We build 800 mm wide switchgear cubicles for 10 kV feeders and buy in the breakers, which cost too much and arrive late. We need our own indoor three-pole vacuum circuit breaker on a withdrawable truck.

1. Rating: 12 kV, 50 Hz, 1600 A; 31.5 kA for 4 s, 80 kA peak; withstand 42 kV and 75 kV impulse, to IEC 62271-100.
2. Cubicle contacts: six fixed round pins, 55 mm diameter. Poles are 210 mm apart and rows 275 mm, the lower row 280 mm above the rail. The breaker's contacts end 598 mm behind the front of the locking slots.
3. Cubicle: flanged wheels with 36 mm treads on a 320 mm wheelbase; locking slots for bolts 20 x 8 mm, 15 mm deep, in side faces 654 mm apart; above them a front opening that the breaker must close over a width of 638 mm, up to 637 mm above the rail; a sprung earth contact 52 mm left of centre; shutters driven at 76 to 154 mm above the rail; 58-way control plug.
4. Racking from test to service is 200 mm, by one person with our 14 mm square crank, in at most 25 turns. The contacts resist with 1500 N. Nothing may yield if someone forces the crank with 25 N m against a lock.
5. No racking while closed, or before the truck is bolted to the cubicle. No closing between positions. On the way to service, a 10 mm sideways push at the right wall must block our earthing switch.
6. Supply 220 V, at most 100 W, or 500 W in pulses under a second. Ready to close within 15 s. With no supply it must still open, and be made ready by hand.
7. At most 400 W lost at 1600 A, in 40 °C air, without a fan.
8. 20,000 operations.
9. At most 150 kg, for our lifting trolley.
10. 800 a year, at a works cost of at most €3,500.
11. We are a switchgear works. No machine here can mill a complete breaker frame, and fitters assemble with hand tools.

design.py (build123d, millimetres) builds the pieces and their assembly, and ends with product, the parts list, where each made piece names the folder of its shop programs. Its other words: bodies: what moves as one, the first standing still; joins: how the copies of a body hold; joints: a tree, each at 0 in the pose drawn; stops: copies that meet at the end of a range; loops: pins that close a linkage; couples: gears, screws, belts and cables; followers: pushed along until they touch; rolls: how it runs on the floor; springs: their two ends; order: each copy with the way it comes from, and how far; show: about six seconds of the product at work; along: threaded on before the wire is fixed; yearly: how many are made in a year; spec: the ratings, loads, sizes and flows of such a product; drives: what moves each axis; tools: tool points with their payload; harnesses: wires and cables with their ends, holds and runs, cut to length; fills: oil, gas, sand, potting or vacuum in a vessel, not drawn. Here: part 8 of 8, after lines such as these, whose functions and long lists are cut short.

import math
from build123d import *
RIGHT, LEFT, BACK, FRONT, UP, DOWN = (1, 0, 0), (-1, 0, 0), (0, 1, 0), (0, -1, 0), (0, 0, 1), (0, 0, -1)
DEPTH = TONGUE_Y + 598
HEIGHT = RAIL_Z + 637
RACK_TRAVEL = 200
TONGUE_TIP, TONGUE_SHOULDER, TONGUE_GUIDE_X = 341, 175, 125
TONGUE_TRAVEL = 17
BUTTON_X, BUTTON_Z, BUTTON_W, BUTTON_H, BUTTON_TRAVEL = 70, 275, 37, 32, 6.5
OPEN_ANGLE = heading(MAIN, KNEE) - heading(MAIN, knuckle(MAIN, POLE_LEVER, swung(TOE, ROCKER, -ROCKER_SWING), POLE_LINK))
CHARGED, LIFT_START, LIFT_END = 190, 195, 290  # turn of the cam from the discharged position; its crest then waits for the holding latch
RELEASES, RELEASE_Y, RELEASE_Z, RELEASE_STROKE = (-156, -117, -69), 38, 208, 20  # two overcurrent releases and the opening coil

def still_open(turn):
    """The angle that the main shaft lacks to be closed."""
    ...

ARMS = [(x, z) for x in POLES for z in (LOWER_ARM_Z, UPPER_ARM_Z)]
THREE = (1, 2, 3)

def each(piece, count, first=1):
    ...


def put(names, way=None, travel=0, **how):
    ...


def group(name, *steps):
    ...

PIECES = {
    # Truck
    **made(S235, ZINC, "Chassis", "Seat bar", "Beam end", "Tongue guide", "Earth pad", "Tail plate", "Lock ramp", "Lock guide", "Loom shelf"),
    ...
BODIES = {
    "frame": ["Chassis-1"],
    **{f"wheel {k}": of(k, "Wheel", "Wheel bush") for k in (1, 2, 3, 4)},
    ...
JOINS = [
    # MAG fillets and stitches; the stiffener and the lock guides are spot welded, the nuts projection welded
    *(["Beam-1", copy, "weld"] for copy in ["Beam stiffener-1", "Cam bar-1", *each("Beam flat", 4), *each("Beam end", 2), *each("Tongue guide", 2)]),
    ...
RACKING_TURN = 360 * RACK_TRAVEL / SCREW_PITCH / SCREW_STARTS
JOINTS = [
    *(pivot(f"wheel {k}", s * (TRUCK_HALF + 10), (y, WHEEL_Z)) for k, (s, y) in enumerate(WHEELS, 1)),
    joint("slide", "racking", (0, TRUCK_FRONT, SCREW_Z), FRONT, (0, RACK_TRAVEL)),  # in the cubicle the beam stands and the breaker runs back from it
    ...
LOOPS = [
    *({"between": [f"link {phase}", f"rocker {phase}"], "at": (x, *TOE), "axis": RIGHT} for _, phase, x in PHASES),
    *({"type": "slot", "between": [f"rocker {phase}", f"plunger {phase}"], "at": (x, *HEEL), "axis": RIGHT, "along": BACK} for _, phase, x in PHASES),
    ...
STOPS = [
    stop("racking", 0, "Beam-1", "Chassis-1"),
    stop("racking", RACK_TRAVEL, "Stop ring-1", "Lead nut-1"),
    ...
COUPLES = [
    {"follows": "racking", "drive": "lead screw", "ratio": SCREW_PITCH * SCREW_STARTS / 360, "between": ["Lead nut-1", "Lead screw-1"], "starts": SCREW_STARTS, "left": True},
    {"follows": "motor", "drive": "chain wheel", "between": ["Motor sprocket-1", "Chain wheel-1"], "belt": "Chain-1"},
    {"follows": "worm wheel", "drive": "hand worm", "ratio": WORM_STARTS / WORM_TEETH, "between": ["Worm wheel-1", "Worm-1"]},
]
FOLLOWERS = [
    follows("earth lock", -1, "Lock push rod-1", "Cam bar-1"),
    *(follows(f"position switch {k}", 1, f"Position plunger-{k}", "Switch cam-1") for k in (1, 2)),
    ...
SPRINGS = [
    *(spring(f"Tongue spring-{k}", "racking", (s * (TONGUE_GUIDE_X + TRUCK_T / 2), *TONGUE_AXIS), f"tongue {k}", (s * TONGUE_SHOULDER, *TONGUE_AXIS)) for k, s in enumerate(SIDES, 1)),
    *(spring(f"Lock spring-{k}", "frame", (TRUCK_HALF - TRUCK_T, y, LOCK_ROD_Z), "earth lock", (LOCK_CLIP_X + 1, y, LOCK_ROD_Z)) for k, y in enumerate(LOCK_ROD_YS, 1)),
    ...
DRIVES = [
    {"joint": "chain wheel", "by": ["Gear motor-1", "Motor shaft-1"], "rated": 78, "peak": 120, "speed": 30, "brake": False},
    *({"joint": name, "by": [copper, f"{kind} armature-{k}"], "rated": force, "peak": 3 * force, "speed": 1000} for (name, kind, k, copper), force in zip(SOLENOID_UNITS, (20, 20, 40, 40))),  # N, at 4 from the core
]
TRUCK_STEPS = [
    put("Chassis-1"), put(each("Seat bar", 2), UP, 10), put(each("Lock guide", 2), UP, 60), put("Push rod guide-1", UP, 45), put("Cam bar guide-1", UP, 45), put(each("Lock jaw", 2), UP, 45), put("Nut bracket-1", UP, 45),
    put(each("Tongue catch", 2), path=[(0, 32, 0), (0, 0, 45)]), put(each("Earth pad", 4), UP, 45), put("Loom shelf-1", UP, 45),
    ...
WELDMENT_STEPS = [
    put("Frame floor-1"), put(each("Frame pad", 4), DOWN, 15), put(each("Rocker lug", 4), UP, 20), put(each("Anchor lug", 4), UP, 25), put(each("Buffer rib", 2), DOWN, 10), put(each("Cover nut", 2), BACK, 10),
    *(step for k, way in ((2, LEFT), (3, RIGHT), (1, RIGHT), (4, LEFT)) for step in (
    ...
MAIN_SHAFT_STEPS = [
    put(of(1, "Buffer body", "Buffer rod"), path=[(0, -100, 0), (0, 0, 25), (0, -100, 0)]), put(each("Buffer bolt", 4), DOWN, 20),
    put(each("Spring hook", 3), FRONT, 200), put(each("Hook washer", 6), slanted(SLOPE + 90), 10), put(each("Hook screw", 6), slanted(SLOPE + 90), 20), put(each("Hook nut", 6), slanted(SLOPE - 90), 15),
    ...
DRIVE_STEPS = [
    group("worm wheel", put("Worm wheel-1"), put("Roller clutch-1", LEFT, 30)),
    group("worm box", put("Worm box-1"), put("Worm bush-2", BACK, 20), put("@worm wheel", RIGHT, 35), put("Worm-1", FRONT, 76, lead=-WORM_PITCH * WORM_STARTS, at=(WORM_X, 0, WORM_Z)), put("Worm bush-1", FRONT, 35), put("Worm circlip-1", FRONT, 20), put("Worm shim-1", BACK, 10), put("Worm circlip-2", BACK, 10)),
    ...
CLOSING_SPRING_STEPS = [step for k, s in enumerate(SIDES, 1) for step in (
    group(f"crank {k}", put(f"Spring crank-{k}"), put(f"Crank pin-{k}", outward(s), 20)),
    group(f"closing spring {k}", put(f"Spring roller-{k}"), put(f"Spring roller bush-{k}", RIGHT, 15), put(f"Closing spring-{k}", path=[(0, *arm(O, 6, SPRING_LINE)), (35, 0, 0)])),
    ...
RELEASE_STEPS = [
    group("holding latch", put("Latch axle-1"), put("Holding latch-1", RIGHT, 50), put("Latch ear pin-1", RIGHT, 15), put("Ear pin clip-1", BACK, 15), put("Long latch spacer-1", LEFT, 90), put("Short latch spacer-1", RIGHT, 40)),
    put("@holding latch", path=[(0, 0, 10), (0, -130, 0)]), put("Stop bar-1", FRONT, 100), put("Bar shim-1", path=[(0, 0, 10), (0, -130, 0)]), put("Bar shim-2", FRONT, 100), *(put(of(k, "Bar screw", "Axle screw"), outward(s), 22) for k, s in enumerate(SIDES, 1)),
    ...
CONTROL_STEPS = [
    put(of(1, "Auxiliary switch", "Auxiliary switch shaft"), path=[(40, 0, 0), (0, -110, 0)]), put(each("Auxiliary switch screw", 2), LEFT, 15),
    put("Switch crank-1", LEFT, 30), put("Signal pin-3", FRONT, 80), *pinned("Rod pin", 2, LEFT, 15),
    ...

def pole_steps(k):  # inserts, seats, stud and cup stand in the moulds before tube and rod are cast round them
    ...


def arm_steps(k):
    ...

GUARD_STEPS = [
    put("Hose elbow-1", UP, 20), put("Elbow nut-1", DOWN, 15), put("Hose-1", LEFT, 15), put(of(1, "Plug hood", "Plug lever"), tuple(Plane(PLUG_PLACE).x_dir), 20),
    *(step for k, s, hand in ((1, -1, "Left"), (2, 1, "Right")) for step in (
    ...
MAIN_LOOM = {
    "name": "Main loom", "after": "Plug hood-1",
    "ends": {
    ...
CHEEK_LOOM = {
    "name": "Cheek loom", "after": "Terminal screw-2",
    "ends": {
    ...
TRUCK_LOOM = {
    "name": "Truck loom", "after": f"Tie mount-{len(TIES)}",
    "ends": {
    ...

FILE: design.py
product = {
    "name": "Withdrawable vacuum circuit breaker 12 kV 1600 A 31.5 kA",
    "yearly": 800,
    "pieces": PIECES,
    "bodies": BODIES,
    "joins": JOINS,
    "joints": JOINTS,
    "loops": LOOPS,
    "stops": STOPS,
    "couples": COUPLES,
    "followers": FOLLOWERS,
    "springs": SPRINGS,
    "drives": DRIVES,
    "harnesses": [MAIN_LOOM, CHEEK_LOOM, TRUCK_LOOM],
    "rolls": {"along": BACK, "wheels": [[f"wheel {k}", f"Wheel-{k}"] for k in (1, 2, 3, 4)]},
    "fills": [{"in": f"Envelope-{k}", "of": "vacuum", "litres": 0.5} for k in THREE],
    "order": [
        *WELDMENT_STEPS, *MAIN_SHAFT_STEPS, *DRIVE_STEPS, *RELEASE_STEPS, *CLOSING_SPRING_STEPS,
        *(step for k in THREE for step in pole_steps(k)), *CONTROL_STEPS,
        *(step for k in range(1, len(ARMS) + 1) for step in arm_steps(k)),
        group("truck", *TRUCK_STEPS), put("@truck", DOWN, 40), put(each("Frame bolt", 4), DOWN, 65), *GUARD_STEPS,
    ],
    "show": [
        {"move": {"tongue 1": TONGUE_TRAVEL, "tongue 2": TONGUE_TRAVEL, "opening release": RELEASE_STROKE}, "seconds": 0.4},
        {"move": {"tongue 1": 0, "tongue 2": 0, "main shaft": -OPEN_ANGLE}, "seconds": 0.5},
        {"move": {"lead screw": RACKING_TURN, "roll": RACK_TRAVEL}, "seconds": 1.8},
        {"move": {"chain wheel": CHARGED, "cam shaft": 0}, "seconds": 1.4, "steady": True},
        {"move": {"close button": BUTTON_TRAVEL}, "seconds": 0.3},
        {"move": {"cam shaft": LIFT_START - CHARGED}, "seconds": 0.1, "steady": True},
        *({"move": {"cam shaft": turn - CHARGED, "main shaft": 0.7 - still_open(turn)}, "seconds": 0.2, "steady": True} for turn in (228, 240, LIFT_END)),
        {"move": {"cam shaft": 360 - CHARGED, "opening release": 0}, "seconds": 0.1, "steady": True},
        {"move": {"main shaft": 0, "close button": 0}, "seconds": 0.3},
    ],
    "spec": {
        "size": (2 * TONGUE_TIP, DEPTH + 34, HEIGHT + 11),
        "grams": 130000,
        "volts": 12000, "amps": 1600, "hz": 50, "ka": 31.5, "bil_kv": 75, "watts_lost": 345, "cooling": "AN",
        "swap": {"pull": FRONT, "grip": "Handle-1", "release": "tongue 1", "live": False, "tools": True},
        "work": [{"drive": "lead screw", "by": "hand", "out": "racking", "travel": RACK_TRAVEL, "newtons": 1500}],
        "loads": [{"joint": "lead screw", "newton_metres": 25}, {"joint": "main shaft", "newton_metres": 150}],
        "mates": [[f"Contact arm-{k}", "tulip 55", (x, DEPTH, z), BACK] for k, (x, z) in enumerate(ARMS, 1)],
    },
}
